Hello,

We build warehouse automation and sell it mostly one or a few at a time. Several customers want a wheeled robot with two arms that finds a carton, picks it up, drives it to another station and sets it down. Lifting aids don't suit them, because the stations move. We expect to make 60 a year.

The cartons weigh up to 10 kg and measure about 275 mm deep, 335 mm wide and 260 mm high. They have no handholds and stand on tables or stacks 650 to 1,000 mm high, with their sides free. A carton must not fall if the power fails or someone hits the emergency stop. Each arm must carry 5 kg at its end, which has to take our existing tools (ISO 9409-1-50-4-M6).

The halls are dry, up to 35 °C, with concrete floors, joints and ramps of 1 in 20. The base may be 950 mm long and 650 mm wide over its outermost parts, and the machine 1.9 m high when driving. With a carton in its arms it must turn round inside a 2.4 m circle. Goods lifts limit it to 200 kg. On the long empty runs we want 1.5 m/s. It works an eight-hour shift on one charge, and charges at a dock by itself or from a plug.

People use the same aisles. Emergency stopping must follow IEC 60204-1, and wherever moving parts can close on someone, a foot or an arm must have the room that ISO 13854 asks for.

At this volume we can't pay for injection moulds, and two fitters assemble each machine on ordinary benches. They must be able to reach fuses and change a battery or a motor without taking the machine apart.

Regards

---

**What the cartons and the floor ask for**

A 10 kg carton weighs 98 N, or 49 N a side. The worst case for the machine is that load held out at full reach, about 0.95 m ahead of the drive axle. The worst case for the wheels is an uneven floor, where a rigid frame on six wheels would lift one of them. The worst case for the grip is a dead supply.

**A base that turns on the spot**

Four omnidirectional wheels would also move sideways, but nobody asks for that, and they need four drives. Two 180 mm wheels at the middle of the base turn it about its own centre, with four 75 mm castors for balance. The carton's front corners then sweep a circle of about 2 m.

Sprung drive wheels would follow the floor, but their load would change with every joint. Instead, a rocker on each side joins a drive wheel and a rear castor. Its pivot lies 80 mm behind the wheel and 215 mm ahead of the castor's swivel, so the wheel takes about three quarters of the load. The two front castors hang on a pendulum axle. The chassis thus stands on three pivots.

The rockers swing ±5°: a 12 mm stop in a 21 mm hole leaves 4.5 mm, at a 52 mm lever. Where a 1 in 20 ramp begins, the front castors rise 14 mm over 365 mm, which takes 2.2°. The front axle rocks ±2°, or 10 mm between its castors.

On that ramp the drive needs 178 kg × 9.81 × (0.05 + 0.02) = 122 N, or 5.5 N m a wheel. Each gear motor gives 9 N m.

**Height from a lift, not from the arms**

Fixed shoulders would save a lift. But both hands hold one rigid carton, and raising the shoulder joint by 20° as the arms reach out takes 41° of the forearm roll and 52° of the tool roll to keep the carton from tipping back. A lift changes the height with the arms still.

The torso rides on two size 20 rails on an extruded aluminium spine, and travels 547 mm. It weighs about 53 kg with arms and load, or 520 N. A belt on a 30 mm pulley would get 1.27 / 0.015 = 85 N from the 400 W motor, so it would need a gearbox. A ball screw of 5 mm lead gives 1.27 × 2π / 0.005 × 0.9 = 1,430 N directly, and the motor's brake holds about four times the load.

The overhang makes about 200 N m at the rails. Over blocks 180 mm apart that is 1.1 kN, shared by two blocks. Four M10 screws hold the spine's foot, at under 2 kN each.

**Holding a carton without power**

Squeezing alone, at a friction of 0.5, needs 98 N a side, and the carton drops when the squeeze fades. So an aluminium hook hangs from each paddle and carries an acetal lip, which reaches 50 mm under the carton. The carton stands on the lips, and the rubber pads only steady it.

Each lip is a wedge from 1 to 14 mm high, with a 30 mm ramp. The arms press with 40 N to drive it in. That suffices up to a friction of about 0.17 on ramp and sole, so slippery acetal matters here. The carrying pose points 11° down. The paddles are turned back by 7°, and the carton rides about 4° nose down.

**Six joints an arm, in four sizes**

Each joint is a cartridge with a strain wave reducer, crossed roller bearing, frameless motor, spring brake, two encoders and a driver board. Its shaft is hollow, and in J1 to J5 the trunk cable passes through it. A cartridge is built and run in on a bench, then pushed into its seat.

- J1 and J2, size 25: the straight arm with 5 kg in the paddle needs 49 N × 0.78 m = 38 N m, plus about 40 for itself. The joint gives 1.25 × 100 × 68% = 85 N m, only 9% more, so the arm's own share has to be confirmed by weighing.
- J3, size 20, rated 40 N m: 49 × 0.52 = 25, plus about 16. That is just over the rating if its axis lies level, so the arm's program must bar that pose. In carton work the axis stays near upright. With a 5 kg tool at the flange instead of the paddle it needs about 30.
- J4 and J5, size 17, rated 21 N m: 49 × 0.28 = 14, plus about 4.
- J6, size 14, rated 10 N m: about 7, an estimate.

The head turns and tilts its camera with two 2 N m bus servos.

**Making 60 without moulds**

The five arm links are hollow and curved, and 120 of each are needed a year. Sand casting in A356 needs only a pattern and a core box. Each link parts on its middle plane, and every mouth is bored and faced afterwards. The shoulder's eight M4 holes go right through its 12 mm seat, as blind ones would leave 0.4 mm, less than the drill's point.

Large covers are thermoformed ABS, with 2° of draft on the base and 1.5° on the torso. Joint caps and head shells are printed in PA12. The chassis is laser-cut steel whose webs locate by tenons, so welding needs little fixturing. Column covers and skirts are aluminium sheet. Cups, shafts and flanges are turned. Sheet comes from the laser with square edges that can cut, so every edge that a hand can reach is deburred and rounded to about 0.5 mm before it is painted or fitted.

Reducers, motors, brakes, rails, screw, castors, scanners, computer and battery are bought.

**Supply, stopping and cables**

The battery holds 51.2 V × 50 Ah = 2,560 Wh. Two contactors in series feed the drives. On a stop, the safety controller brings the drives to rest, sets the brakes, and drops the contactors after 1.5 s at the latest. Dock and socket each charge through their own fused diode.

The 24 V outlets on the power board use another plug series than the leads at battery voltage, so a swapped plug can't put 51 V on the lamps.

Four cables reach the torso in an energy chain of 63 mm radius. From its fixed end they run straight on and turn once into the spine, at a radius of about 20 mm; doubled back there, they would bend too tightly. A 5 mm trunk runs through the joints. Two tool cables run outside each arm in straps, and they limit J6 to ±170°.

**Building and reaching things again**

The order is: welded chassis, front axle, rockers and wheels; lower electrics and skirts; deck and lift as one mast; column covers, upper electrics and battery; torso; arms from shoulder to wrist; chest and head.

With the rear hump off, every fuse on the power board faces out and the battery slides rearward. Under it, an opening of 140 × 280 mm reaches the converters. The lift motor comes out downward with the mast standing. The paddle's screws lie under its glued pad, which must be peeled off for service.

**Check against the brief**

- 5 kg an arm at the ISO flange: met, at 49 × 0.64 + 40 = 71 of 85 N m on J1 and J2, with the J3 limit above for loads held further out. Existing tools take the place of the paddle and its force sensor. They must centre on the 31.5 mm bore, as the flange is 76 mm across outside, where the standard has 63. Do all of yours? Any other needs an adapter.
- 10 kg carton, found, lifted from a table and set down: to be tested. The cameras and the paddles' laser sensors are there, but the software isn't part of the model. Friction may ask for more than 40 N, and the tip needs a rounded carton edge.
- Carton stays up without power: missed in a sudden stop. The lips carry it, but only friction keeps it from sliding off forward, and only friction and the tilt keep it from sliding back. Each hook needs a stop ahead of the carton's front face, but a nose that reaches 60 mm beyond the hook meets the base's cover when J1 swings the arm down. A shape that clears the cover, its strength, and the room it takes beyond the carton on a stack have to be worked out.
- Tables 650 to 1,000 mm: met, about 600 to 1,145 mm with the lips level.
- Base: met, 860 × 584 mm over bumpers and screw heads.
- Height: met, 1,713 mm over the top camera.
- Turning circle: met, about 2 m.
- Mass: not shown. The estimate was 150 kg, but a sum of the pieces comes nearer 168, or 177 with the larger battery, and a carton makes that 187 of 200. All pieces have to be weighed before release.
- Speed: met, 1.5 m/s of the 1.9 that 200 rpm gives, with arms drawn in and torso low, otherwise 0.3.
- Ramp: met on torque and swing. Tipping, estimated at 14° forward with the load, is to be tested, and so is crossing floor joints on the 75 mm castors.
- Eight hours: missed as the battery ages, with the average power still to be tested. At an average of 300 W a new battery lasts 2,560 / 300 = 8.5 h, but at 80% of its capacity, when a pack is usually replaced, only 6.8 h. It needs 70 Ah, for 51.2 × 70 × 0.8 / 300 = 9.6 h; that adds about 9 kg, and room under the hump has to be found.
- Charging: met at the plug, where a separate charger takes 50 / 20 = 2.5 h, or 3.5 h with the larger battery. The dock contacts are there, but the dock isn't in the model yet, and docking by itself is to be tested.
- IEC 60204-1: designed as a category 1 stop, to be tested. The scanners' fields reach up to 1.6 m ahead, and the stopping distance must fit within them.
- ISO 13854: met under the torso, 137 mm against 120. Gaps at the arms depend on the programmed moves and are to be tested.
- 35 °C: to be tested. The joint boards run hot at full current, so their firmware limits it by temperature.
- No injection moulds: met, by the processes above. Bench assembly: not shown until the weight of the mast, which two fitters must lift, is worked out.
- Access: met for fuses and battery once the covers are off, and for the wheel and lift motors with the base jacked up, as they come out downward. Missed for the arm's motors, as the arm must come off from that joint outward. Can you accept that, if the fitters swap the whole joint for a spare one?

Open weakness: the left tool cable has 152 mm between two ties where J4 at −148° needs 202, so J4 must not use its full ±178° until that loop is longer. How the longer loop passes round the turning forearm has to be worked out.

**A carton that can slide and a battery too small**

The carton stops, the larger battery, the longer cable loop and the dock aren't in the model that follows. The stops hold up its release; the battery holds up the series, the loop J4's full range, and the dock charging by itself.

design.py (build123d, millimetres) builds the pieces and their assembly, and ends with product, the parts list, where each made piece names the folder of its shop programs. Its other words: bodies: what moves as one, the first standing still; joins: how the copies of a body hold; joints: a tree, each at 0 in the pose drawn; stops: copies that meet at the end of a range; couples: gears, screws, belts and cables; rolls: how it runs on the floor; cables: drawn only; order: each copy with the way it comes from, and how far; show: about six seconds of the product at work; along: threaded on before the wire is fixed; bends: pressed aside as the other moves; yearly: how many are made in a year; spec: the ratings, loads, sizes and flows of such a product; drives: what moves each axis; tools: tool points with their payload. Part 1 of 6:

FILE: design.py
"""Dual-arm wheeled box handling robot: a two-wheel base on rockers, a lift column, a torso with two six-axis arms, and a camera head.

The robot faces -x; its left side is -y; the origin lies on the floor under the middle of the drive axle.
"""

import math
from collections import defaultdict, namedtuple
from contextlib import contextmanager
from functools import cache, partial
from types import SimpleNamespace

from build123d import *


# ---------------------------------------------------------------- sizes: base covers
BASE_L, BASE_W = 820, 580
END_R, CORNER_R = 450, 190  # the plan: a shallow arc at each end, blended into the sides; the rear end is like the front one
SKIRT_Z, LEDGE_Z, LEDGE_TOP = 66, 205, 228
COVER_Z, DECK_COVER_TOP, HUMP_TOP = 294, 412, 506
COVER_WALL, COVER_DRAFT, COVER_EDGE = 3, 2, 14  # the upright sides lean so that they leave the forming tool
STEP_X, STEP_LEAN, STEP_FOOT_R, STEP_CREST_R = -126, 8, 45, 22  # the rise from the front deck to the hump
SEAM_X, SEAM_GAP = 22, 4
PANEL_T, SKIRT_HALF = 2, 237  # the sheet's thickness
WHEEL_D, ARCH_R = 180, 99

# ---------------------------------------------------------------- sizes: column covers
COLUMN_FRONT, COLUMN_BACK, COLUMN_HALF = -198, 20, 100
COLUMN_TOP, ROOF_SLOPE, BROW_R = 1662, 17, 22  # the roof falls toward the front
FIN_BACK, FIN_TOP, FIN_KNEE = 150, 1002, 798
VENT_COUNT, VENT_PITCH, VENT_HIGH, VENT_FROM, VENT_TO, VENT_TOP, VENT_DROP = 8, 55, 23, 3, 110, 974, 183
SLOT_W, SLOT_FOOT, SLOT_TOP = 36, 392, 1450
CAP_FRONT, CAP_BACK, CAP_W, CAP_TOP = -183, -10, 84, 1688

# ---------------------------------------------------------------- sizes: torso and head
TORSO_Z, TORSO_TOP, WAIST_HALF, WAIST_TOP, CHEST_HALF, CHEST_Z = 853, 1311, 106, 955, 168, 1095
TORSO_SEAM, TORSO_BACK, TORSO_WALL, TORSO_DRAFT = -374, -208, 3, 1.5  # the flanks lean from the seam so that they leave the forming tool
TORSO_CORNERS = (27, 120, 100, 62)  # radii of the outline from the front: hem, waist, armpit, shoulder
CHEST_LINE = [(830, -401), (950, -414), (1070, -427), (1190, -434), (1260, -428), (1330, -400)]  # z, x of the breastbone
CHEST_BOW, CHEST_EDGE, BACK_EDGE = 1100, 12, 20
HEAD_X, HEAD_Z = -308, 1394  # the middle of the ears
HEAD_WALL, HEAD_FULL = 2.5, 3.6
HEAD_ROWS = [(-82, 114, 72), (-48, 115, 72), (-14, 115, 71), (18, 112, 69), (42, 105, 64), (60, 93, 55), (72, 75, 43), (78, 52, 28)]  # x, half width, half height
VISOR_HALF, VISOR_R, VISOR_RIM = (112, 70), 450, 5  # a shallow spherical pane
EAR_D, BAND_FRONT, BAND_BACK = 66, 40, 10
EAR_GRILLE = (2.5, 1.5, 7, 3)  # size and depth of its dimples, the rings' pitch, and their number

# ---------------------------------------------------------------- sizes: arms
SHOULDER_X, SHOULDER_Y, SHOULDER_Z = -302, 290, 1182  # where J1 and J2 cross
UPPER_ARM, FOREARM, FOREARM_DROP, WRIST = 260, 236, 52, 147
POSE = (11, 42, 82, 0, 4, 0)  # J1 to J6 from arms straight out, as the robot holds a carton
CAST_WALL, BLEND = 4, 8
# Barrels: (along the axis, radius). Limbs: (x, half width, bottom, top).
SHOULDER_BARREL = [(-88, 52), (-66, 56), (-40, 58.5), (-8, 59)]
SHOULDER_NECK = [(-128, 58, -58, 58), (-116, 58, -58, 58), (-106, 57, -59, 56), (-94, 54, -65, 45), (-82, 51, -73, 28), (-70, 49, -79, 7), (-58, 47, -82, -10), (-42, 45, -82, -14), (-22, 44, -82, -15)]
UPPER_ROOT = [(-7, 59), (20, 59.5), (38, 58.5), (56, 52)]
UPPER_TIP = [(-7, 49), (14, 49.5), (32, 49), (48, 45)]
UPPER_LIMB = [(25, 36, -1, 49), (60, 37, -2, 51), (100, 39, -5, 59), (140, 39, -5, 59), (175, 37, -4, 52), (205, 34, -2, 43), (240, 32, -1, 40)]
ELBOW_BARREL = [(-96, 45), (-78, 48.5), (-45, 49.5), (-8, 49)]
ELBOW_LIMB = [(20, 33), (50, 35), (72, 41), (92, 44), (132, 44)]
FOREARM_LIMB = [(-103, 43, -43, 43), (-96, 43, -43, 43), (-89, 42, -44, 41), (-79, 35, -50, 29), (-69, 30, -56, 8), (-59, 29, -61, -19), (-53, 29, -62.5, -36), (-47, 29, -63.5, -44.5), (-40, 29, -64, -46.5), (-31, 29, -64, -46.5), (-22, 29, -64, -46.5)]
FOREARM_HUB = [(-67, 38), (-60, 41.5), (-53, 43), (-45, 43.5)]
WRIST_BARREL = [(-44, 44), (-10, 44.5), (22, 43), (48, 38)]
WRIST_LIMB = [(20, 33), (50, 34), (76, 34), (91, 37), (104, 38)]

# ---------------------------------------------------------------- sizes: fasteners
PITCH = {3: 0.5, 4: 0.7, 5: 0.8, 6: 1, 8: 1.25, 10: 1.5, 12: 1.75}
CLEAR = {3: 3.4, 4: 4.5, 5: 5.5, 6: 6.6, 8: 9, 10: 11, 12: 13}
CAP_HEAD = {3: (5.5, 2.5), 4: (7, 3), 5: (8.5, 4), 6: (10, 5), 8: (13, 6), 10: (16, 8)}  # ISO 4762: head, key
CAGE_NUT, CAGE_HOLE = (14, 7), 9  # square and height of a floating M6, and its hole
PIN_D, PIN_L, PIN_OUT, PIN_PLAY = 3, 12, 3.5, 0.1  # ISO 2338; how far it stands out of the flange that it is pressed into
CLINCH_HOLE = 5.4  # of a self-clinching nut M4
WASHER = (10, 5.3, 1)  # ISO 7089 M5: outside, bore, thickness

# ---------------------------------------------------------------- sizes: joint cartridges; z = 0 under the reducer, output up
CUP_FLANGE, CUP_PILOT, CUP_SPIGOT, CUP_FLOOR = 5, 3, 2, 10
SHIELD_SEAT, SHIELD_HUB, SHIELD_LIP = -3, 42, 34
FRONT_BEARING, REAR_BEARING, BEARING_W = (25, 37), (20, 32), 7  # 6805 and 6804
HOUSING_FIT, SHAFT_FIT = -0.02, 0.01  # N7 and k5
FRONT_BEARING_Z, SHAFT_TOP, STACK_TOP = -6.5, 5, -11.5
SHAFT_BORE, SHAFT_FLATS, SHAFT_TAIL, WAVE_PCD, WAVE_WEB = 13, 18.5, 18, 19, 9
TUBE_D, TUBE_BORE, TUBE_END, TUBE_BEARING, TUBE_BEARING_W = 12, 8, 10, (10, 15), 4  # 6700
BOND, PRESS, LEAD_IN = 0.05, 0.03, 0.5
BRAKE_D, LARGE_BRAKE_D, BRAKE_H, BRAKE_FOOT, POST_PCD, POST_H = 55, 70, 12, 3, 46, 18
LEAD_R, LEAD_D, BOARD_LEAD_R, BRAKE_LEAD_Y = {50: 21, 70: 30}, 6, 23, 9  # the leads leave straight under the windings, by the motor's diameter
RING_H, RING_GAP, MOTOR_RING, OUTPUT_RING = 3, 0.5, 33, 22
RING_PLAY = 0.03  # both encoder rings slide on and are bonded, so that neither squeezes the tube's bearing
BOARD_D, BOARD_T, BOARD_BORE, PLUG_R, PLUG_H = 54, 1.6, 13, 17, 4
BOARD_NOTCHES = {"leads": (180, 7, 6), "trunk": (-40, 6, 8)}  # angle, depth and width; in the wrist the trunk dips through its notch, under the cap's skirt
GAP_PAD, GAP_PAD_SQUEEZE = (18.5, 26.5, 48), 0.3  # radii and half angle; it leads the heat of the shoulder joints' bridges into the brake and the cup
BRIDGE_ROWS, PHASE_PAD, PHASE_HOLE = (7.4, -1.8, -11), (-14.5, 3.9), 1.45  # the three half bridges, and where each takes its motor lead
DISC_T, DISC_PILOT, DISC_PILOT_H, DISC_SPIGOT, SLIP = 5, 30, 3, 2.5, 0.04
SEAL_D, SEAL_H, SEAL_Z = 26, 4, 13
BOLTS, BOLT_START, RING_PIN_TURN, OUTPUT_PIN_TURN = 8, 22.5, 0, 135
RING_SCREW, OUTPUT_SCREW = {3: 30, 4: 35}, {3: 16, 4: 20}  # lengths, by thread


def cartridge(size, ratio, ring, output, motor, pilot, rating, grams, neck=None, brake="Brake"):
    """ring: diameter, bolt circle, height, thread. output: diameter, bolt circle, height, bore. motor: diameter, stack, end winding, air gap, bore, N m. neck: diameter, height, radial thread."""
    j = SimpleNamespace(size=size, ratio=ratio, pilot=pilot, rating=rating, grams=grams, neck=neck, brake=brake)
    j.d, j.pcd, j.ring_h, j.m = ring
    j.out_d, j.out_pcd, j.top, j.gear = output
    j.motor, j.stack, j.winding, j.gap_d, j.rotor_bore, j.torque = motor
    j.cup = min(j.motor + 7, pilot - 2)
    j.stack_z = STACK_TOP - j.stack
    j.floor_z = j.stack_z - j.winding - 1
    j.back_z = j.floor_z - CUP_FLOOR
    j.motor_ring_z = j.back_z - BRAKE_H - RING_GAP - RING_H
    j.output_ring_z = j.motor_ring_z - RING_GAP - RING_H
    j.board_z = j.back_z - BRAKE_FOOT - POST_H
    return j


# rating: the reducer's rated torque, then the joint's rated and peak torque. grams: reducer's ring, output and wave generator, stack, windings, rotor.
# Sizes 25 and 14 are of the high-torque series; size 25 takes all that its motor gives, 1.25 N m x 100 at 68%.
# Its brake holds 1.8 N m x 101, 2.3 times the moment of the straight arm with its load.
SIZE_25 = cartridge(25, 100, (110, 102, 22, 4), (85, 77, 33, 64), (70, 18, 5, 51, 40, 1.25), 92, (87, 85, 157), (690, 450, 170, 161, 113, 113), neck=(90, 16, 5), brake="Large brake")
SIZE_20 = cartridge(20, 100, (90, 84, 19, 3), (70, 62, 28, 52), (70, 10, 5, 51, 40, 0.75), 78, (40, 40, 82), (420, 290, 100, 89, 106, 72))
SIZE_17 = cartridge(17, 80, (80, 74, 19, 3), (60, 52, 26, 44), (50, 14, 4, 35, 26, 0.42), 66, (22, 21, 43), (320, 190, 60, 69, 45, 49), neck=(66, 14, 4))
SIZE_14 = cartridge(14, 100, (70, 64, 19, 3), (50, 43, 24, 36), (50, 8, 4, 35, 26, 0.25), 57, (10, 10, 28), (250, 125, 35, 40, 45, 33))
SIZES = (SIZE_25, SIZE_20, SIZE_17, SIZE_14)
ARM_RANGE = (178, 130, 135, 178, 128, 170)  # each way from straight; the outside cables limit J6, and J4 too until their loop there is longer
ARM_SPEED = (180, 180, 225, 225, 225, 225)

# Where the reducers stand in their links, and what closes the links
J1_X, PITCH_Z, J4_X, J5_Z, J6_X = -157, -3, 109, -22, 109
SEAT_RING, HUB_WEB, CAP_LIP, GATE_D = 12, 6, 4, 13
LARGE_CAP, MIDDLE_CAP, SMALL_CAP = (52, 92, 12), (45, 78, 9), (38, 64, 8)  # radius, bore in the link, height
CAP_WALL, CAP_BARB, CAP_BARB_W = 2, 0.6, 12
CAP_GROOVE, CORED_LIP = (1.2, 3), 5.5  # depth and width of the groove that is cut behind the lip; the core leaves the lip longer

# ---------------------------------------------------------------- sizes: tool flange, paddle and straps
TOOL_D, TOOL_PCD, TOOL_PILOT = 76, 50, 31.5  # ISO 9409-1-50-4-M6
SENSOR_D, SENSOR_H, SENSOR_BOLT, ADAPTER_T = 72, 18, 19, 6
FRAME_T, FRAME_H, FRAME_REACH, FRAME_BEVEL, FRAME_SCREW = 20, 90, 135, 38, 28
FRAME_WINDOWS, FRAME_WINDOW_H, FRAME_RIB = [(42, 72), (82, 108)], 27, 12
PADDLE_T, PADDLE_TIP, PADDLE_FRONT, PADDLE_BACK, PADDLE_TOP, PADDLE_HEM = 6, 7, 44, -106, -48, 62  # x forward, y down
PAD_T, PAD_RIM, PAD_SQUEEZE = 5, 2, 0.3
HOOK_T, HOOK_W, HOOK_FRONT, HOOK_BACK, HOOK_TOP, HOOK_DROP, HOOK_RAIL, HOOK_BOLT_Y = 6, 18, 36, -118, 26, 158, 20, (35, 53)
LIP_H, LIP_TIP, LIP_LAND, LIP_RAMP, LIP_L, LIP_SCREW_PITCH = 14, 1, 20, 30, 150, 60  # the wedge on the rail that the carton stands on; land and ramp count from the pad's face
FINDER_AT, FINDER = (32, -8), (22, 56, 28)
STRAP_T, ARM_STRAP, WRIST_STRAP, SHOULDER_STRAP = 2.5, (102, 138), (50, 80), (-109, -92)
TOOL_CABLE, LOOP_T, LOOP_L = 7, 2, 14
TIE_T, TIE_W, TIE_HEAD, WRAP_L = 1, 3.6, 5, 22  # white ties and wraps keep the pair together between the straps
# Where each strap's loop holds the outside pair: a point on the strap, the way out, and the way that the cables run; x, forward and z in the link
CABLE_LOOPS = {"Shoulder": ((-101.6, -19.4, 52.8), (0.59, -0.27, 0.76), (0, -0.94, -0.34)), "Arm": ((120, -29.7, 52.2), (0, -0.65, 0.76), (1, 0, 0)),
               "Wrist": ((73, -23.3, -27.7), (0, -0.64, -0.77), (1, 0.46, -0.38))}
CARTON, CARTON_WALL = (275, 260, 80), 3  # length, height, how far it stands out ahead of the paddles' middle

# ---------------------------------------------------------------- sizes: chassis
CASTOR_D, CASTOR_W, CASTOR_H, CASTOR_OFF, CASTOR_HUB = 75, 25, 100, 30, 32
CASTOR_PLATE, CASTOR_HOLES, CASTOR_T, CASTOR_RACE, CASTOR_RISE = (77, 67), (61.5, 51.5), 2.5, 50, 9
FRONT_CASTOR, REAR_CASTOR = (-315, 142), (295, 150)  # as far out as they can swivel inside the fascia
CHASSIS_T, CHASSIS_INSET, BAY_HALF, MOTOR_SLOT, MOTOR_SLOT_END = 5, 4, 137, 40, 30
FLOOR_Z = CASTOR_H + CHASSIS_T
DECK_Z, DECK_T, DECK_INSET = 297, 10, 7
DECK_TOP = DECK_Z + DECK_T
WEB_Y, WEB_T, WEB_HALF, WEB_NOTCH = 210, 4, 243, 136
CROSS_T, CROSS_FLANGE, CROSS_BOLT, CROSS_BOLT_Y = 3, 30, 19, (-185, -65, 65, 185)
CROSS_WEBS = [(-240, 1), (-165, -1), (50, -1), (240, -1)]  # x of the back, and the way its flange points
TENON_W, TENON_H, SIDE_TENONS, CROSS_TENONS, CROSS_MORTISE = 30, 4, (-200, 200), (-67, 67), 3.6  # they place the webs on the plate for welding
SCAN_SLIT, SLIT_X, END_SLIT_Y, CROSS_SLIT_Y = (250, 274), 130, 105, 178  # the scanners look through the box's corners, so that their fields meet at the sides
CROSS_WINDOWS, CROSS_WINDOW, CROSS_WINDOW_Z = (-135, 0, 135), (100, 76), 66
TAB_W, TAB_T, TAB_Z, TAB_SCREWS, TAB_X, TAB_ANGLES = 20, 4, (82, 200), (95, 180), 153, (-70, -10, 10, 70)
FASCIA_TURN, FASCIA_SCREWS = 78.5, (135, 180)
LEDGE_POSTS = [(200, -266), (368, -88), (368, 88), (200, 266)]
AXLE_Z, ARM_Y, ARM_T = WHEEL_D / 2, 226, 12
# A rocker on each side shares its load between the drive wheel (three quarters) and a rear castor, and the front castors hang on a pendulum axle: the chassis stands on three pivots,
# and no wheel's load changes with the floor. Nothing pushes the base up, so its whole weight holds it against tipping. A break of 5 degrees in the floor takes 3.9 degrees
# of the swing, and braking presses the wheel down, because the pivot lies behind it.
PIVOT, STOP_REACH, SWING, BOSS_D, BOSS_L, PIVOT_D, BUSH_D, STOP_D, STOP_HOLE = (80, 168), 52, 5, 34, 36, 16, 20, 12, 21
PIVOT_PAD_W, PIVOT_PAD_T, AXLE_SLOT, ARM_TAIL, ARM_BELLY = 54, 12, 22, (253, 286), 126
FOOT_T, FOOT_BACK, FOOT_INNER, FOOT_KNEE, FOOT_ROOM = 12, 338, 113, 180, 7
# The pendulum axle follows 10 mm between its castors; then an end of its beam meets the chassis plate, and both castors hold the base against tipping sideways.
BEAM_BACK, BEAM_T, BEAM_HALF, BEAM_END_H, BEAM_Z, BEAM_CROWN, BEAM_RISE, BEAM_ROCK, BEAM_ROOM = -260, 12, 200, 20, 150, 32, 7, 2, 5
BEAM_BOSS_D, BEAM_BOSS_L, BEAM_BOSS_BORE, BEAM_BUSH, BEAM_END_PLAY = 45, 80, 27, (25, 32, 20, 39, 3.5), 0.3  # ISO 2795: bore, outside, length, flange and its thickness
TRUNNION_D, TRUNNION_COLLAR, TRUNNION_PLAY, TRUNNION_WASHER = 30, -252, 0.06, (36, 4)
LUG_T, LUG_W, LUG_CROWN = 6, 130, 28
SERVO_FACE, SERVO_PILOT, SERVO_PCD, SERVO_FLANGE = 60, 50, 70, 8
GEARBOX_L, WHEEL_MOTOR_L, AXLE_D, KEY_W, KEY_L = 70, 120, 16, 5, 18
TYRE_STRETCH, HUB_LIP = 3.5, (3, 2)  # the tyre's bore is so much under the hub; height and width of the lip that it sits against
WHEEL_Y, WHEEL_W, HUB_D, HUB_DISH, HUB_T, HUB_CAP_PCD, HUB_HOLES = 245, 40, 150, 132, 22, 141, (42, 25)
COVER_SCREWS, COVER_SCREW_Z, BRACKET_X, BRACKET_L, BRACKET_FOOT = (63, 187), 355, 125, 150, 32
SCANNER_X, SCANNER_D, SCANNER_H, SCANNER_BOLT = 352, 72, 60, 18
SCANNER_WAY = (46, 270)  # y and height where the rear one's leads enter the chassis, in its blind sector and out of the battery's way
CAMERA, CAMERA_RISE, CAMERA_BOLT, CAMERA_FOOT = (30, 74, 40), 67, 20, 34
BUMPER_Z, BUMPER_OUT, BUMPER_TURN, STRIP_Z, STRIP_TURN = (68, 122), 20, 58, (190, 204), 30
SONAR_TURN, SONAR_Z, SONAR_D = 42, 140, 22
BATTERY, BATTERY_X, BATTERY_EAR = (270, 330, 185), 220, 22
POWER_BOARD, POWER_BOARD_HOLES, POWER_BOARD_RISE = (100, 130), (90, 120), 10
BOARD_BRACKET_AT, BOARD_BRACKET_T, POWER_BOARD_Z = (200, -195), 3, 390  # the board stands beside the battery and faces out: with the hump off, every fuse is at hand
POWER_TERMINALS, TERMINAL_H = {"minus": (-28, -52), "battery": (-2, -52), "to contactors": (22, -52), "from contactors": (2, -26)}, 11
POWER_PLUGS = {**POWER_TERMINALS, "drives": (-34, -22), "left arm": (-34, 0), "right arm": (-34, 16), "chopper": (-34, 32),
               "precharge": (20, -6), "24 V": (32, -7), "12 V": (43, -7), "lamps": (36, 30), "torso 24 V": (28, 48)}
# The 24 V outlets are JST VH, shrouded and latched, minus first: their leads fit no plug with the battery's voltage, and no lead with that voltage fits them
OUTLET_WAYS, OUTLET_PITCH, OUTLET_PEG, OUTLET_PEG_D = {"lamps": 4, "torso 24 V": 2}, 3.96, (-1.5, 3.4), 1.45  # the polarising peg's hole is placed from pin 1
UNIT_EAR, UNIT_EAR_T = 12, 2
# Boxed units: size along its ears, across and high, and where each copy stands (x, y, turn).
WELL_X, WELL = 132, (140, 280)  # the deck's opening over the units on the chassis plate
FLOOR_UNITS = {"Converter 24 V": ((100, 64, 30), [(WELL_X, -100, 0)]), "Converter 12 V": ((100, 64, 30), [(WELL_X, 100, 0)]), "Brake chopper": ((110, 56, 40), [(WELL_X, 0, 0)])}
DECK_UNITS = {"Safety controller": ((100, 70, 45), [(-290, -125, 90)]), "Inertial unit": ((40, 36, 20), [(-270, 0, 90)]), "Ethernet switch": ((100, 70, 28), [(-290, 125, 90)]),
              "Contactor": ((46, 42, 58), [(-40, -175, 0), (38, -175, 0)]), "Precharge relay": ((40, 26, 28), [(-40, -222, 0)]), "Main fuse": ((70, 26, 28), [(-40, 175, 0)]),
              "Servo drive": ((110, 90, 36), [(-158, -165, 0), (-158, 165, 0)]), "Charge diode": ((60, 44, 36), [(110, 218, 0), (200, 218, 0)]), "Precharge fuse": ((36, 18, 24), [(30, -222, 0)])}
DOCK, DOCK_X, DOCK_SHOE = (70, 40, 44), 330, (20, 14)  # width and height of its sprung shoes, which meet a tongue that passes under the rear skirt

# ---------------------------------------------------------------- sizes: lift
# The torso's underside goes from 553 to 1100 between the limit switches, and so stays 137 over the deck (ISO 13854: 120 for a foot or an arm).
LIFT_TRAVEL, OVERRUN = (553 - TORSO_Z, 1100 - TORSO_Z), 4  # the buffers stand so much further on
LIFT_RANGE = (LIFT_TRAVEL[0] - OVERRUN, LIFT_TRAVEL[1] + OVERRUN)
SPINE_FRONT, SPINE_BACK, SPINE_L, CHANNEL_HALF, CHANNEL_BACK, SPINE_WALL, SPINE_FACE = -141, -40, 1250, 48, -50, 3, 9
RAIL_SHOULDER, PAD_STOCK, SUPPORT_PAD = 3, 1.5, (90, 11, 10.5)  # the rails' seats and the supports' pads are milled so deep; a pad's width, its margin at each end, and its corner
CHANNEL_FLOOR = CHANNEL_BACK - PAD_STOCK
SPINE_HALF = COLUMN_HALF - PANEL_T
SPINE_TOP = DECK_TOP + SPINE_L
PORTS, PORT_D, PORT_BOSS = [(x, y) for x in (-118, -53) for y in (-88, 88)], 8.5, 18
MAST_PINS, MAST_PIN = [(-67, y) for y in (-88, 88)], (6, 20, 8)  # ISO 2338: diameter, length, and how far it stands in the deck
SIDE_SCREWS = [(x, z) for x in (-136, -68) for z in (360, 950, 1530)]
SCREW_X, SCREW_D, SCREW_LEAD, THREAD_Z, JOURNAL_D, SCREW_END_D = -78, 20, 5, (394, 1370), 15, 12
JOURNAL_L, SCREW_END_L, LOCK_NUT = 40, 20, (24, 8)
SUPPORT_W, SUPPORT_BOLT, SUPPORT_L = 70, 27, (28, 20)  # BK15 and BF15
SUPPORT_Z = (THREAD_Z[0] - SUPPORT_L[0], THREAD_Z[1])
COUPLING_SLIT, COUPLING_BOLT, KEY_HOLE = 1.5, 11.5, 10
COUPLING_D, COUPLING_Z, LIFT_MOTOR_L, MOTOR_SHAFT, MOTOR_SHAFT_L = 34, (310, 350), 140, 14, 30
NUT_D, NUT_L, NUT_FLANGE, NUT_PCD, NUT_Z, NUT_BLOCK_H, NUT_BLOCK_W, NUT_BLOCK_BACK = 36, 41, (58, 44, 10), 47, 1060, 40, 64, -55  # DIN 69051
NUT_FLOAT = 0.6  # the nut finds the screw's axis before it is tightened
RAIL_Y, RAIL_W, RAIL_H, RAIL_PITCH, RAIL_SINK, RAIL_SCREWS = 68, 20, 17.5, 60, 8.5, 14
BLOCK_W, BLOCK_L, BLOCK_H, BLOCK_HOLES, BLOCK_Z = 44, 78, 30, (36, 32), (1076, 1256)
RAIL_Z = (BLOCK_Z[0] - BLOCK_L / 2 + LIFT_RANGE[0], BLOCK_Z[1] + BLOCK_L / 2 + LIFT_RANGE[1])
BUFFER_D, BUFFER_H, BUFFER_STUD, BUFFER_REACH, TOP_BUFFER_Y = 20, 20, 10, 39, 84
STOP_BLOCK_W, STOP_BLOCK_H, STOP_BLOCK_L, STOP_BLOCK_Y, STOP_BLOCK_BOLTS = 20, 70, 46, 87, (-27, 8)
SWITCH_Y, SWITCH = -40, (14, 12, 30)
SWITCH_Z = (NUT_Z + LIFT_TRAVEL[0], NUT_Z + NUT_BLOCK_H + LIFT_TRAVEL[1])  # they sense the nut block's edges, 2 mm away
CARRIAGE_T, CARRIAGE_PLATE, CARRIAGE_HALF, CARRIAGE_Z, CARRIAGE_TAIL = 14, 15, 95, (1046, 1286), (895, 22)  # the tail's lower end and right edge
CARRIAGE_FRONT = SPINE_FRONT - BLOCK_H - CARRIAGE_T
# The energy chain hangs in front of the spine, 70 mm from the ball screw: width and height outside and inside, radius, and the y of its moving and its fixed leg
CHAIN_X, CHAIN, CHAIN_ROOM, CHAIN_R, CHAIN_Y = -176, (31, 18), (25, 12), 63, (-58, 68)
CHAIN_END, CHAIN_BOLT, CHAIN_ENDS_Z, CHAIN_BEND_Z = 30, 7, (915, 678), 540  # an end link's length and screws, the middles of both, and of the bend
LOOM_EXIT = (65, 716)  # y and height where the chain's cables enter the spine's right cell
TONGUE_W, TONGUE_Z, TONGUE_BOLTS, LOOM_Z, LOOM_D = 30, (970, 1190), (990, 1115, 1145, 1175), 1035, 18
LOOM_CABLE, SLOT_SEAL = 14, (34, 2, 40)  # the seal's width, thickness, and the length over which its lip closes behind the tongue
TOP_PLATE_T, FRONT_T, FRONT_Z, COVER_BOLT_Y = 10, 3, 310, 60
FILTER_T, SIDE_FLANGE, BACK_SCREW_Y = 3, 22, 86
SIDE_FLANGES = [((50, 285), (110, 250)), ((12, 228), (60, 180)), ((12, 540), (60, 300))]  # along each run of the column's back: a flange's ends, and its screws
FIN_Z, TRAY_T, TRAY_LIP, COMPUTER, COMPUTER_X = 509, 3, 40, (110, 130, 72), 55
STOP_BUTTON_Z, ISOLATOR_Z, SOCKET_Z, PANEL_HOLE, PANEL_NUT = 920, 720, 650, 22.3, (28, 6)  # IEC 60947-5-1 holes in the column's back
RELEASE_Y = 50  # the brake release stands beside the isolator
AERIAL, AERIAL_AT = (40, 12, 1), (-95, 1665)
DOME_X, DOME_D, CAP_SCREWS = -132, 46, [(x, y) for x in (-160, -40) for y in (-33, 33)]

# ---------------------------------------------------------------- sizes: inside the torso and the head
BACK_PLATE_T, SHOULDER_PLATE_T, NECK_PLATE_T, SHOULDER_PLATE_HALF, SHOULDER_PLATE_FRONT = 10, 12, 6, 64, -366
BACK_PLATE_X = TORSO_BACK - TORSO_WALL
FRAME_X = BACK_PLATE_X - BACK_PLATE_T
FRAME_HALF = SHOULDER_Y + J1_X - CUP_FLANGE
FRAME_TOP = SHOULDER_Z + SHOULDER_PLATE_HALF
FRAME_BOLT_Y, FRAME_BOLT_Z, NECK_BOLT_X = FRAME_HALF - SHOULDER_PLATE_T / 2, (-50, -17, 17, 50), (-355, -245)
SHELL_SCREWS = [(y, z) for z, half in ((895, 62), (1232, 100)) for y in (-half, half)]
CONTROLLER, CONTROLLER_AT = (110, 52, 40), [(-46, 985), (46, 985)]
HEAD_CONVERTER, HEAD_CONVERTER_AT = (60, 40, 22), (0, 1222)
SHOULDER_HOLE, TRIM_D, TRIM_T = 122, (119, 134), 1.5
GROMMET_AT, GROMMET_HOLE = (-243, 1236), 22
SPEAKER_AT, SPEAKER_D, SPEAKER_HOLE = (-272, 906), 64, 48
CHEST_TABS, CHEST_TAB, CHEST_SCREW_X = [(WAIST_HALF, 905), (CHEST_HALF, 1232)], (12, 26, 22, 7), -360  # tab: in front of the seam, behind it, wide, thick
WINDOW_Z, WINDOW, WINDOW_CORNER, WINDOW_LAP, PANE_T, CHEST_BRACKET_X = 1055, (120, 64), 6, 8, 2, -385
DEPTH_CAMERA, DEPTH_CAMERA_BOLT = (25, 90, 25), 22.5
BUS_SERVO, HORN_D, HORN_T, HORN_PCD, SERVO_BOLTS = (46, 28, 36), 24, 3, 16, (0, 24)
NECK_X, NECK_D, NECK_HOLE, NECK_WALL, BRIDGE_Z, BRIDGE_T = -20, 62, 66, 4, -14, 4  # the neck stands ahead of the ears
NECK_WAY, NECK_SLOT = (NECK_X - 19.5, 0), (24, 12)  # the grip of a USB-A plug, 16 x 8, passes beside the tilt servo's lead
PAN_X = HEAD_X + NECK_X
EAR_HOLE, EAR_SEAT, EAR_TAB = 20, 3, 7
TILT_X, TILT_Y, HEAD_RANGE = -60, 52, (80, 60)


# ================================================================ helpers
UP = (Align.CENTER, Align.CENTER, Align.MIN)
DOWN = (Align.CENTER, Align.CENTER, Align.MAX)


def sin(degrees):
    return math.sin(math.radians(degrees))


def cos(degrees):
    return math.cos(math.radians(degrees))


def tan(degrees):
    return math.tan(math.radians(degrees))


def block(x, y, z, mode=Mode.ADD):
    """A box between the limits given along each axis."""
    with Locations((sum(x) / 2, sum(y) / 2, sum(z) / 2)):
        Box(abs(x[1] - x[0]), abs(y[1] - y[0]), abs(z[1] - z[0]), mode=mode)


def rounded_outline(points, radii):
    """A polygon with a radius of its own at each corner."""
    with BuildSketch() as outline:
        Polygon(*points, align=None)
        for (x, y), radius in zip(points, radii):
            if radius:
                fillet(outline.vertices().sort_by_distance((x, y, 0))[0], radius)
    return outline.sketch


def inset(points, amount):
    """The corners of an anticlockwise polygon with each side moved inward."""
    corners = [Vector(p) for p in points]
    ways = [(b - a).normalized() for a, b in zip(corners, corners[1:] + corners[:1])]
    normals = [Vector(-w.Y, w.X) for w in ways]
    moved = [p + (m + n) * amount / (1 + m.dot(n)) for p, m, n in zip(corners, normals[-1:] + normals, normals)]
    return [(p.X, p.Y) for p in moved]


def thinned(rows, wall, signs):
    """Rows of a smooth body, moved inward by a wall that is measured square to the skin."""
    def slope(k, i):
        a, b = rows[max(k - 1, 0)], rows[min(k + 1, len(rows) - 1)]
        return (b[i] - a[i]) / (b[0] - a[0])

    return [(row[0], *(row[i] + sign * wall * math.hypot(1, slope(k, i)) for i, sign in enumerate(signs, 1))) for k, row in enumerate(rows)]


def barrel(rows, wall=0, at=Plane.XY):
    """A smooth body of revolution about the plane's z through (z, radius)."""
    points = [(r, z) for z, r in thinned(rows, wall, (-1,))]
    with BuildPart() as body:
        with BuildSketch(Plane(at.origin, at.x_dir, -at.y_dir)):
            with BuildLine():
                Spline(*points)
                Polyline(points[-1], (0, points[-1][1]), (0, points[0][1]), points[0])
            make_face()
        revolve(axis=Axis(at.origin, at.z_dir))
    return body.part


def limb(rows, wall=0):
    """A smooth body along x through oval sections (x, half width, bottom, top); its seam runs underneath."""
    with BuildPart() as body:
        for x, half, bottom, top in thinned(rows, wall, (-1, 1, -1)):
            turns = [360 * k / 12 for k in range(12)]
            with BuildSketch(Plane.YZ.offset(x)):
                with BuildLine():
                    add(Edge.make_spline([(half * sin(t), (top + bottom - (top - bottom) * cos(t)) / 2) for t in turns], periodic=True, parameters=list(range(13))))
                make_face()
        loft()
    return body.part


def blended(bodies, radius=BLEND):
    """The first body joined to each of the others, with a fillet where they meet."""
    with BuildPart() as whole:
        add(bodies[0])
        for other in bodies[1:]:
            add(other)
            fillet(whole.edges(Select.NEW), radius)
    return whole.part


def squircle_loft(rows):
    """A smooth body along x through full, rounded sections (x, half width, half height)."""
    def point(half, high, t):
        k = (abs(cos(t)) ** HEAD_FULL + abs(sin(t)) ** HEAD_FULL) ** (-1 / HEAD_FULL)
        return half * k * sin(t), -high * k * cos(t)

    with BuildPart() as body:
        for x, half, high in rows:
            with BuildSketch(Plane.YZ.offset(x)):
                with BuildLine():
                    add(Edge.make_spline([point(half, high, 15 * k) for k in range(24)], periodic=True, parameters=list(range(25))))
                make_face()
        loft()
    return body.part


Bore = namedtuple("Bore", "at along d depth kind head sink", defaults=("drill", None, 0))
Strip = namedtuple("Strip", "points t r half")  # a bent strip: its underside in x and z, thickness, bend radius, half width
X, Y, Z = Vector(1, 0, 0), Vector(0, 1, 0), Vector(0, 0, 1)


def ring(diameter, count, start=0):
    return [(diameter / 2 * cos(start + 360 * k / count), diameter / 2 * sin(start + 360 * k / count)) for k in range(count)]


def grid(across, along, x=0, y=0):
    return [(x + i * across / 2, y + k * along / 2) for i in (-1, 1) for k in (-1, 1)]


def on(z, points):
    return [Vector(x, y, z) for x, y in points]


def plain(points, along, d, depth, kind="drill"):
    return [Bore(Vector(p), Vector(along), d, depth, kind) for p in points]


def clearance(points, along, m, depth, sunk=0, countersunk=False):
    """Holes for screws of thread m; sunk is the depth of a counterbore."""
    return [Bore(Vector(p), Vector(along), CLEAR[m], depth, "drill", (CAP_HEAD[m][0] + 1, sunk) if sunk else None, round(2.24 * m, 1) if countersunk else 0) for p in points]


def tapped(points, along, m, depth, through=False):
    return plain(points, along, m, depth, "tap through" if through else "tap")


def pin_seats(points, along, depth, blind=False):
    """Holes that slide over a dowel."""
    return plain(points, along, PIN_D + PIN_PLAY, depth, "blind" if blind else "drill")


def carried(bores, frame):
    """Holes given in a frame, in the coordinates that the frame stands in."""
    return [b._replace(at=(frame * Pos(b.at)).position, along=(frame * Pos(b.along)).position - frame.position) for b in bores]


def drill(bores):
    """Cuts the holes from the piece in hand. Threads are plain; a blind one ends in its tap drill."""
    tools = []
    for b in bores:
        mouth = Plane(b.at, z_dir=b.along)
        tools.append(Solid.make_cylinder(b.d / 2, b.depth, mouth))
        if b.kind == "tap":
            tools.append(Solid.make_cylinder((b.d - PITCH[b.d]) / 2, 3 * PITCH[b.d], mouth.offset(b.depth)))
        if b.head:
            tools.append(Solid.make_cylinder(b.head[0] / 2, b.head[1] + 1, mouth.offset(-1)))
        if b.sink:
            tools.append(Solid.make_cone(b.sink / 2 + 1, 0, b.sink / 2 + 1, mouth.offset(-1)))
    add(tools, mode=Mode.SUBTRACT)


def broken(profile):
    """A turned profile (radius, z, chamfer) with its chamfers drawn out."""
    points = []
    for before, here, after in zip(profile[-1:] + profile, profile, profile[1:] + profile[:1]):
        if len(here) == 2:
            points.append(tuple(here))
            continue
        for other in (before, after):
            p = Vector(here[:2]) + (Vector(other[:2]) - Vector(here[:2])).normalized() * here[2]
            points.append((p.X, p.Y))
    return points


def turn(profile, mode=Mode.ADD):
    """Revolves a profile about z in the piece in hand."""
    with BuildSketch(Plane.XZ) as section:
        Polygon(*broken(profile), align=None)
    revolve(section.sketch, axis=Axis.Z, mode=mode)


def turned(profile, bores=()):
    with BuildPart() as piece:
        turn(profile)
        if bores:
            drill(bores)
    return piece.part


def sleeve(outside, inside, bottom, top):
    return turned([(inside / 2, bottom), (outside / 2, bottom), (outside / 2, top), (inside / 2, top)])


def plate(outline, thickness, bores=()):
    with BuildPart() as piece:
        extrude(outline, amount=thickness, dir=Z)
        if bores:
            drill(bores)
    return piece.part


def strip_section(strip):
    corners = [Vector(p) for p in strip.points]
    ways = [(b - a).normalized() for a, b in zip(corners, corners[1:])]
    normals = [Vector(-w.Y, w.X) for w in ways]
    other = [p + (m + n) * strip.t / (1 + m.dot(n)) for p, m, n in zip(corners, normals[:1] + normals, normals + normals[-1:])]
    folds_up = [a.cross(b).Z > 0 for a, b in zip(ways, ways[1:])]
    under, over = ([0, *(strip.r + strip.t * (up == outside) for up in folds_up), 0] for outside in (True, False))
    return rounded_outline([(p.X, p.Y) for p in corners + other[::-1]], under + over[::-1])


def bent(strip, bores=(), windows=()):
    """A strip with its holes; a window is (middle, way through, size along y, size across, corner radius)."""
    with BuildPart() as piece:
        with BuildSketch(Plane.XZ):
            add(strip_section(strip))
        extrude(amount=strip.half, both=True)
        for middle, way, wide, high, corner in windows:
            with BuildSketch(Plane(middle, Y, way)):
                RectangleRounded(wide, high, corner)
            extrude(amount=strip.t + 1, both=True, mode=Mode.SUBTRACT)
        if bores:
            drill(bores)
    return piece.part


def threads(bores):
    """The tapped holes of a bought piece, as the product lists them."""
    return [{"male": False, "d": b.d, "pitch": PITCH[b.d], "from": list(b.at), "to": list(b.at + b.along * b.depth)} for b in bores]


def bought_holes(bores):
    """Cuts a bought piece's holes, threads to their depth."""
    drill([b._replace(kind="drill") for b in bores])


# ================================================================ the skin: outer bodies, from which covers and castings are cut
CORNER_Y = BASE_W / 2 - CORNER_R
END_TURN = math.degrees(math.asin(CORNER_Y / (END_R - CORNER_R)))  # where the end's arc meets the corner's
END_X = BASE_L / 2 - END_R
CORNER_X = END_X + (END_R - CORNER_R) * cos(END_TURN)


def rim_point(angle, inward=0):
    """The point of the plan's +x end whose outward normal stands at this angle to x."""
    if abs(angle) <= END_TURN:
        return END_X + (END_R - inward) * cos(angle), (END_R - inward) * sin(angle)
    return CORNER_X + (CORNER_R - inward) * cos(angle), math.copysign(CORNER_Y, angle) + (CORNER_R - inward) * sin(angle)


def rim_arcs(start, stop, inward):
    """Draws the plan's +x end between two such angles."""
    marks = [start, *(a for a in (-END_TURN, END_TURN) if start < a < stop), stop]
    for a, b in zip(marks, marks[1:]):
        ThreePointArc(*(rim_point(t, inward) for t in (a, (a + b) / 2, b)))


def plan(inward=0):
    with BuildSketch() as outline:
        with BuildLine():
            rim_arcs(-90, 90, inward)
            mirror(about=Plane.YZ)
            for x, y in (rim_point(90, inward), rim_point(-90, inward)):
                Line((x, y), (-x, y))
        make_face()
    return outline.sketch


def drafted_plan(bottom, top, inward, datum):
    """The plan as a solid that leans in by the covers' draft from the datum height."""
    with BuildPart() as body:
        for z in (bottom, top):
            with BuildSketch(Plane.XY.offset(z)):
                add(plan(inward + (z - datum) * tan(COVER_DRAFT)))
        loft(ruled=True)
    return body.part


@cache
def deck_skin(wall=0):
    """Front deck, step and rear hump as one body; it runs on below the covers' rim."""
    low, foot = COVER_Z - 20, STEP_X + wall / cos(STEP_LEAN) - wall * tan(STEP_LEAN)
    crest = foot + (HUMP_TOP - DECK_COVER_TOP) * tan(STEP_LEAN)
    side = [(-BASE_L, 0), (BASE_L, 0), (BASE_L, HUMP_TOP - wall), (crest, HUMP_TOP - wall), (foot, DECK_COVER_TOP - wall), (-BASE_L, DECK_COVER_TOP - wall)]
    with BuildPart() as body:
        add(drafted_plan(low, HUMP_TOP + 20, wall, COVER_Z))
        with BuildSketch(Plane.XZ):
            add(rounded_outline(side, (0, 0, 0, STEP_CREST_R - wall, STEP_FOOT_R + wall, 0)))
        extrude(amount=BASE_W, both=True, mode=Mode.INTERSECT)
        top = [f for f in body.faces() if f.bounding_box().min.Z > COVER_Z]
        fillet([e for f in top for e in f.edges() if sum(e in g.edges() for g in top) == 1], COVER_EDGE - wall)
    return body.part


@cache
def ledge_skin(wall=0):
    with BuildPart() as body:
        add(drafted_plan(LEDGE_Z - 10, LEDGE_TOP - wall, wall, LEDGE_Z))
        fillet(body.edges().group_by(Axis.Z)[-1], COVER_EDGE - wall)
    return body.part


def torso_outline(inward=0):
    """The torso from the front, in y and z: a narrow waist that flares to the shoulders."""
    half = [(WAIST_HALF, TORSO_Z), (WAIST_HALF, WAIST_TOP), (CHEST_HALF, CHEST_Z), (CHEST_HALF, TORSO_TOP)]
    radii = [r + inward * (1 if k == 1 else -1) for k, r in enumerate(TORSO_CORNERS)]
    return rounded_outline(inset(half + [(-y, z) for y, z in half[::-1]], inward), radii + radii[::-1])


def drafted_torso(x, wall):
    """The outline drawn from just past the seam to x, with its draft."""
    way = math.copysign(1, x - TORSO_SEAM)
    with BuildPart() as body:
        for at in (TORSO_SEAM - 10 * way, x):
            with BuildSketch(Plane.YZ.offset(at)):
                add(torso_outline(wall + (at - TORSO_SEAM) * way * tan(TORSO_DRAFT)))
        loft(ruled=True)
    return body.part


@cache
def back_skin(wall=0):
    with BuildPart() as body:
        add(drafted_torso(TORSO_BACK - wall, wall))
        fillet(body.faces().sort_by(Axis.X)[-1].edges(), BACK_EDGE - wall)
    return body.part


@cache
def chest_skin(wall=0):
    """The breastbone's line swept round a wide bow, within the torso's outline."""
    line = [(x, z) for z, x in thinned(CHEST_LINE, wall, (1,))]
    pivot = min(x for _, x in CHEST_LINE) + CHEST_BOW
    with BuildPart() as crown:
        with BuildSketch(Plane((pivot, 0, 0), (cos(15), -sin(15), 0), (-sin(15), -cos(15), 0))):
            with BuildLine():
                edge = Spline(*[(x - pivot, z) for x, z in line])
                Polyline(edge @ 1, (-CHEST_BOW / 2, line[-1][1]), (-CHEST_BOW / 2, line[0][1]), edge @ 0)
            make_face()
        revolve(axis=Axis((pivot, 0, 0), (0, 0, 1)), revolution_arc=30)
    with BuildPart() as body:
        add(drafted_torso(TORSO_SEAM - 70, wall))
        add(crown.part, mode=Mode.INTERSECT)
        fillet(body.faces().sort_by(Axis.X)[0].edges(), CHEST_EDGE - wall)
    return body.part


@cache
def head_skin(wall=0):
    """The head about its axes; the room inside is open to the visor."""
    rows = thinned(HEAD_ROWS, wall, (-1, -1))
    if wall:
        rows = [(rows[0][0] - 1, *rows[0][1:]), *rows[1:-1], (rows[-1][0] - wall, *HEAD_ROWS[-1][1:])]
    return squircle_loft(rows)


def along_x(z=0):
    return Plane((0, 0, z), (0, 0, -1), (1, 0, 0))


@cache
def shoulder_skin():
    return blended([barrel(SHOULDER_BARREL), limb(SHOULDER_NECK)], 2.5)


@cache
def upper_arm_skin():
    return blended([limb(UPPER_LIMB), barrel(UPPER_ROOT, at=Plane.XY.rotated((0, 0, 180))), barrel(UPPER_TIP, at=Plane((UPPER_ARM, 0, 0)))])


@cache
def elbow_skin():
    return blended([barrel(ELBOW_BARREL, at=Plane.XY.rotated((0, 0, 180))), barrel(ELBOW_LIMB, at=along_x(-FOREARM_DROP))])


@cache
def forearm_skin():
    return blended([barrel(FOREARM_HUB), limb(FOREARM_LIMB)], 2)


@cache
def wrist_skin():
    return blended([barrel(WRIST_BARREL, at=Plane.XY.rotated((0, 0, 180))), barrel(WRIST_LIMB, at=along_x())])


def arm_frames(side):
    """The frames of the mount and the six links: x runs out along the arm, z along the pitch axes."""
    q = [side * angle for angle in POSE]
    mount = Plane((SHOULDER_X, side * SHOULDER_Y, SHOULDER_Z), (0, side, 0), (0, 0, 1)).location
    shoulder = mount * Rot(X=-q[0])
    upper = shoulder * Rot(Z=q[1])
    elbow = upper * Pos(UPPER_ARM, 0, 0) * Rot(Z=q[2])
    fore = elbow * Pos(FOREARM, 0, -FOREARM_DROP) * Rot(X=q[3])
    wrist = fore * Rot(Z=q[4])
    return mount, shoulder, upper, elbow, fore, wrist, wrist * Pos(WRIST, 0, 0) * Rot(X=q[5])


# ================================================================ joint cartridges
def ring_bolts(j):
    return ring(j.pcd, BOLTS, BOLT_START)


def output_bolts(j):
    return ring(j.out_pcd, BOLTS, BOLT_START)


def ring_pin(j):
    return ring(j.pcd, 1, RING_PIN_TURN)


def output_pin(j):
    return ring(j.out_pcd, 1, OUTPUT_PIN_TURN)


def output_threads(j):
    return tapped(on(j.top, output_bolts(j)), -Z, j.m, 2 * j.m + 2)


def ring_holes(j):
    return clearance(on(j.ring_h, ring_bolts(j)), -Z, j.m, j.ring_h)


POSTS, WAVE_BOLTS = ring(POST_PCD, 3), ring(WAVE_PCD, 3)
WAVE_HOLES = clearance(on(WAVE_WEB, WAVE_BOLTS), -Z, 3, WAVE_WEB - SHAFT_TOP)


def make_reducer_ring(j):
    """The crossed roller bearing's outer ring with the hat-shaped flexspline."""
    spigot, flex = (j.motor + 5 + SLIP) / 2, j.gear / 2 - 0.3
    return turned([(spigot, 0), (j.d / 2, 0, 0.5), (j.d / 2, j.ring_h, 0.5), (j.out_d / 2 + 0.2, j.ring_h), (j.out_d / 2 + 0.2, 4), (flex, 4), (flex, j.top - 3), (flex - 0.8, j.top - 3),
                   (flex - 0.8, CUP_SPIGOT + 0.2), (spigot, CUP_SPIGOT + 0.2)], ring_holes(j) + pin_seats(on(0, ring_pin(j)), Z, PIN_OUT + 1))

def make_reducer_output(j):
    """The bearing's inner ring with the circular spline; the fine teeth are not drawn."""
    with BuildPart() as output:
        turn([(j.gear / 2, 4.3), (j.out_d / 2, 4.3), (j.out_d / 2, j.top, 0.4), (j.gear / 2, j.top, 0.4)])
        bought_holes(output_threads(j) + pin_seats(on(j.top, output_pin(j)), -Z, PIN_OUT + 1))
    return output.part


def make_wave_generator(j):
    plug, top, seat = j.gear / 2 - 1.3, j.top - 3.5, (FRONT_BEARING[0] + SLIP) / 2
    return turned([(seat, 2.5), (15.5, 2.5), (15.5, top - 9), (plug, top - 9), (plug, top), (SEAL_D / 2, top, 0.5), (SEAL_D / 2, WAVE_WEB), (SHAFT_BORE / 2, WAVE_WEB), (SHAFT_BORE / 2, SHAFT_TOP), (seat, SHAFT_TOP)], WAVE_HOLES)


def motor_cup_profile(j):
    seat, stator, room, race = (j.motor + 1) / 2, (j.motor + BOND) / 2, j.motor / 2 - 1, (REAR_BEARING[1] + HOUSING_FIT) / 2
    pilot, under = (j.pilot - SLIP) / 2, -CUP_FLANGE - CUP_PILOT
    return [(race - 2, j.back_z), (j.cup / 2, j.back_z, 0.5), (j.cup / 2, under), (pilot, under, 0.3), (pilot, -CUP_FLANGE), (j.d / 2, -CUP_FLANGE), (j.d / 2, 0), ((j.motor + 5) / 2, 0), ((j.motor + 5) / 2, CUP_SPIGOT, 0.4),
            (seat, CUP_SPIGOT, 0.4), (seat, SHIELD_SEAT), (stator, SHIELD_SEAT), (stator, j.stack_z), (room, j.stack_z), (room, j.floor_z), (race, j.floor_z, 0.5), (race, j.floor_z - BEARING_W), (race - 2, j.floor_z - BEARING_W)]


def motor_cup_holes(j):
    return (clearance(on(0, ring_bolts(j)), -Z, j.m, CUP_FLANGE) + plain(on(0, ring_pin(j)), -Z, PIN_D, CUP_FLANGE, "ream")
            + tapped(on(j.back_z, POSTS), Z, 3, 6) + plain([(-LEAD_R[j.motor], 0, j.back_z)], Z, LEAD_D, CUP_FLOOR))


def make_motor_cup(j):
    return turned(motor_cup_profile(j), motor_cup_holes(j))


def shield_profile(j):
    rim, race, top = (j.motor + 1.04) / 2, (FRONT_BEARING[1] + HOUSING_FIT) / 2, CUP_SPIGOT - 0.2  # pressed into the cup
    return [(race, FRONT_BEARING_Z, 0.4), (SHIELD_HUB / 2, FRONT_BEARING_Z), (SHIELD_HUB / 2, SHIELD_SEAT), (rim, SHIELD_SEAT, 0.4), (rim, top), (SHIELD_LIP / 2, top),
            (SHIELD_LIP / 2, FRONT_BEARING_Z + BEARING_W + 0.2), (race, FRONT_BEARING_Z + BEARING_W + 0.2)]


def make_bearing_shield(j):
    return turned(shield_profile(j))


def rotor_shaft_profile(j):
    bore, seat, front, rear, tail = SHAFT_BORE / 2, (j.rotor_bore - 0.03) / 2, (FRONT_BEARING[0] + SHAFT_FIT) / 2, (REAR_BEARING[0] + SHAFT_FIT) / 2, j.motor_ring_z + RING_H
    collar = [(seat + 1.3, STACK_TOP + 2), (seat + 1.3, FRONT_BEARING_Z - 0.5), (front + 1.3, FRONT_BEARING_Z - 0.5)] if seat > front + 1 else [(front + 1.3, STACK_TOP + 2)]
    race, floor = TUBE_BEARING[1] / 2, j.motor_ring_z + TUBE_BEARING_W + 0.5
    return [(bore, floor), (race, floor), (race, j.motor_ring_z, 0.3), ((SHAFT_TAIL - RING_PLAY) / 2, j.motor_ring_z, 0.3), ((SHAFT_TAIL - RING_PLAY) / 2, tail), (rear, tail, 0.4), (rear, j.floor_z), (rear + 1.5, j.floor_z), (rear + 1.5, j.stack_z - 2),
            (seat, j.stack_z - 2, 0.4), (seat, STACK_TOP + 2), *collar, (front + 1.3, FRONT_BEARING_Z), (front, FRONT_BEARING_Z), (front, SHAFT_TOP, 0.4), (bore, SHAFT_TOP)]


ROTOR_SHAFT_HOLES = tapped(on(SHAFT_TOP, WAVE_BOLTS), -Z, 3, 7)


def make_rotor_shaft(j):
    with BuildPart() as shaft:
        turn(rotor_shaft_profile(j))
        for side in (-1, 1):  # flats that drive the brake's disc
            block((-12, 12), (side * SHAFT_FLATS / 2, side * 12), (j.motor_ring_z, j.back_z), Mode.SUBTRACT)
        drill(ROTOR_SHAFT_HOLES)
    return shaft.part


def output_disc_profile(j):
    bore, spigot, pilot, face = TUBE_END / 2, (j.gear - SLIP) / 2, (DISC_PILOT - SLIP) / 2, j.top + DISC_T
    return [(bore, j.top - DISC_SPIGOT, 0.4), (spigot, j.top - DISC_SPIGOT, 0.4), (spigot, j.top), (j.out_d / 2, j.top), (j.out_d / 2, face), (pilot, face), (pilot, face + DISC_PILOT_H, 0.5), (bore, face + DISC_PILOT_H, 1.5)]


def output_disc_holes(j):
    return clearance(on(j.top + DISC_T, output_bolts(j)), -Z, j.m, DISC_T) + plain(on(j.top + DISC_T, output_pin(j)), -Z, PIN_D, DISC_T, "ream")


def make_output_disc(j):
    return turned(output_disc_profile(j), output_disc_holes(j))


def neck_flange_profile(j):
    bore, spigot, rim, face, dish = TUBE_END / 2, (j.gear - SLIP) / 2, (j.neck[0] - SLIP) / 2, j.top + j.neck[1], j.gear / 2 - 4
    return [(bore, j.top - DISC_SPIGOT, 0.4), (spigot, j.top - DISC_SPIGOT, 0.4), (spigot, j.top), (rim, j.top), (rim, face, 0.8), (dish, face), (dish, j.top + DISC_T), (bore, j.top + DISC_T)]


def radial(j, radius):
    """Where the screws of a neck stand at this radius, and the way out, in the cartridge's frame. None stands at the dowel, so the neck fits one way only."""
    return [(Vector(x * radius, y * radius, j.top + 0.6 * j.neck[1]), Vector(x, y, 0)) for x, y in ring(2, BOLTS, OUTPUT_PIN_TURN)[1:]]


def neck_flange_holes(j):
    d, high, m = j.neck
    return (clearance(on(j.top + high, output_bolts(j)), -Z, j.m, high, sunk=j.m + 1) + plain(on(j.top + high, output_pin(j)), -Z, PIN_D, high, "ream")
            + [b for p, out in radial(j, d / 2) for b in tapped([p], -out, m, 2 * m + 0.5)])


def make_neck_flange(j):
    return turned(neck_flange_profile(j), neck_flange_holes(j))


def cable_tube_profile(j):
    """Pressed into the output flange up to a shoulder; its tail runs in a bearing in the rotor shaft, and carries the output's encoder ring."""
    bore, tail, head, top = TUBE_BORE / 2, (TUBE_END + SHAFT_FIT) / 2, (TUBE_END + PRESS) / 2, j.top + DISC_T
    seat, low, high = (TUBE_END - RING_PLAY) / 2, j.motor_ring_z + TUBE_BEARING_W, j.top - DISC_SPIGOT
    return [(bore, j.output_ring_z, 0.4), (seat, j.output_ring_z, 0.3), (seat, j.motor_ring_z - RING_GAP), (tail, j.motor_ring_z), (tail, low), (TUBE_D / 2, low, 0.3), (TUBE_D / 2, high), (head, high), (head, top, 0.3), (bore, top, 0.4)]


def make_cable_tube(j):
    return turned(cable_tube_profile(j))


def make_stator(j):
    return sleeve(j.motor, j.gap_d, j.stack_z, STACK_TOP)


def make_windings(j):
    outer, inner = j.motor / 2 - 2, j.gap_d / 2 + 1.3
    with BuildPart() as windings:
        turn([(inner, j.stack_z - j.winding, 1), (outer, j.stack_z - j.winding, 1), (outer, j.stack_z), (inner, j.stack_z)])
        turn([(inner, STACK_TOP), (outer, STACK_TOP), (outer, STACK_TOP + j.winding, 1), (inner, STACK_TOP + j.winding, 1)])
    return windings.part


def make_rotor(j):
    return sleeve(j.gap_d - 1.2, j.rotor_bore, j.stack_z - 2, STACK_TOP + 2)


def make_inner_ring(bearing):
    return sleeve(bearing[0] + 3.8, bearing[0], 0, BEARING_W)


def make_outer_ring(bearing):
    return sleeve(bearing[1], bearing[0] + 4, 0, BEARING_W)


def make_tube_bearing_inner_ring():
    return sleeve(TUBE_BEARING[0] + 2.2, TUBE_BEARING[0], 0, TUBE_BEARING_W)


def make_tube_bearing_outer_ring():
    return sleeve(TUBE_BEARING[1], TUBE_BEARING[0] + 2.4, 0, TUBE_BEARING_W)


def make_brake(d):
    """Coil, springs and armature; it hangs below z = 0."""
    with BuildPart() as brake:
        turn([(13.2, -BRAKE_H), (d / 2, -BRAKE_H, 0.5), (d / 2, 0), (13.2, 0), (13.2, -2), (17.4, -2), (17.4, -4.4), (13.2, -4.4)])
        with Locations(*on(-BRAKE_FOOT, POSTS)):
            Cylinder(5, BRAKE_H, align=DOWN, mode=Mode.SUBTRACT)
        drill(clearance(on(0, POSTS), -Z, 3, BRAKE_FOOT))
        block((-d, LEAD_D / 2 - LEAD_R[50]), (-3.5, 3.5), (-BRAKE_H, 0), Mode.SUBTRACT)  # way of the motor's leads
    return brake.part


def make_brake_disc():
    with BuildPart() as disc:
        turn([(0, -9), (13, -9), (13, -4.2), (17, -4.2), (17, -2.2), (13, -2.2), (13, -0.5), (0, -0.5)])
        with BuildSketch():
            Circle(REAR_BEARING[0] / 2 + 0.02)
            Rectangle(BRAKE_D, SHAFT_FLATS + 0.04, mode=Mode.INTERSECT)
        extrude(amount=-BRAKE_H, mode=Mode.SUBTRACT)
    return disc.part


def make_motor_encoder_ring():
    return sleeve(MOTOR_RING, SHAFT_TAIL, 0, RING_H)


def make_output_encoder_ring():
    """Its hub stops on the bearing's inner ring."""
    bore, hub = TUBE_END / 2, TUBE_END / 2 + 1
    return turned([(bore, 0), (OUTPUT_RING / 2, 0), (OUTPUT_RING / 2, RING_H), (hub, RING_H), (hub, RING_H + RING_GAP), (bore, RING_H + RING_GAP)])


def make_encoder_reader():
    """A stepped head on the board's back: one chip under each ring."""
    with BuildPart() as reader:
        block((-4, 4), (7.5, 18), (0, 1.5))
        block((-4, 4), (12, 18), (0, 5))
    return reader.part


def make_gap_pad():
    """Between the brake and the back of the board's bridges, notched for the leads; z = 0 on the board."""
    inner, outer, half = GAP_PAD
    with BuildPart() as pad:
        with BuildSketch(Plane.XY.offset(-GAP_PAD_SQUEEZE)):
            Circle(outer)
            Circle(inner, mode=Mode.SUBTRACT)
            Polygon((0, 0), *[(-BOARD_D * cos(half), side * BOARD_D * sin(half)) for side in (1, -1)], align=None, mode=Mode.INTERSECT)
            with Locations(*[(-outer, y) for y in (0, BRAKE_LEAD_Y)]):
                SlotOverall(2 * (outer - inner - 2), LEAD_D, mode=Mode.SUBTRACT)
        extrude(amount=POST_H + BRAKE_FOOT - BRAKE_H + GAP_PAD_SQUEEZE)
    return pad.part


def make_tube_seal():
    return turned([(TUBE_D / 2, 1), (TUBE_D / 2 + 2, 0), (SEAL_D / 2, 0, 0.4), (SEAL_D / 2, SEAL_H), (TUBE_D / 2 + 2, SEAL_H), (TUBE_D / 2, 2)])
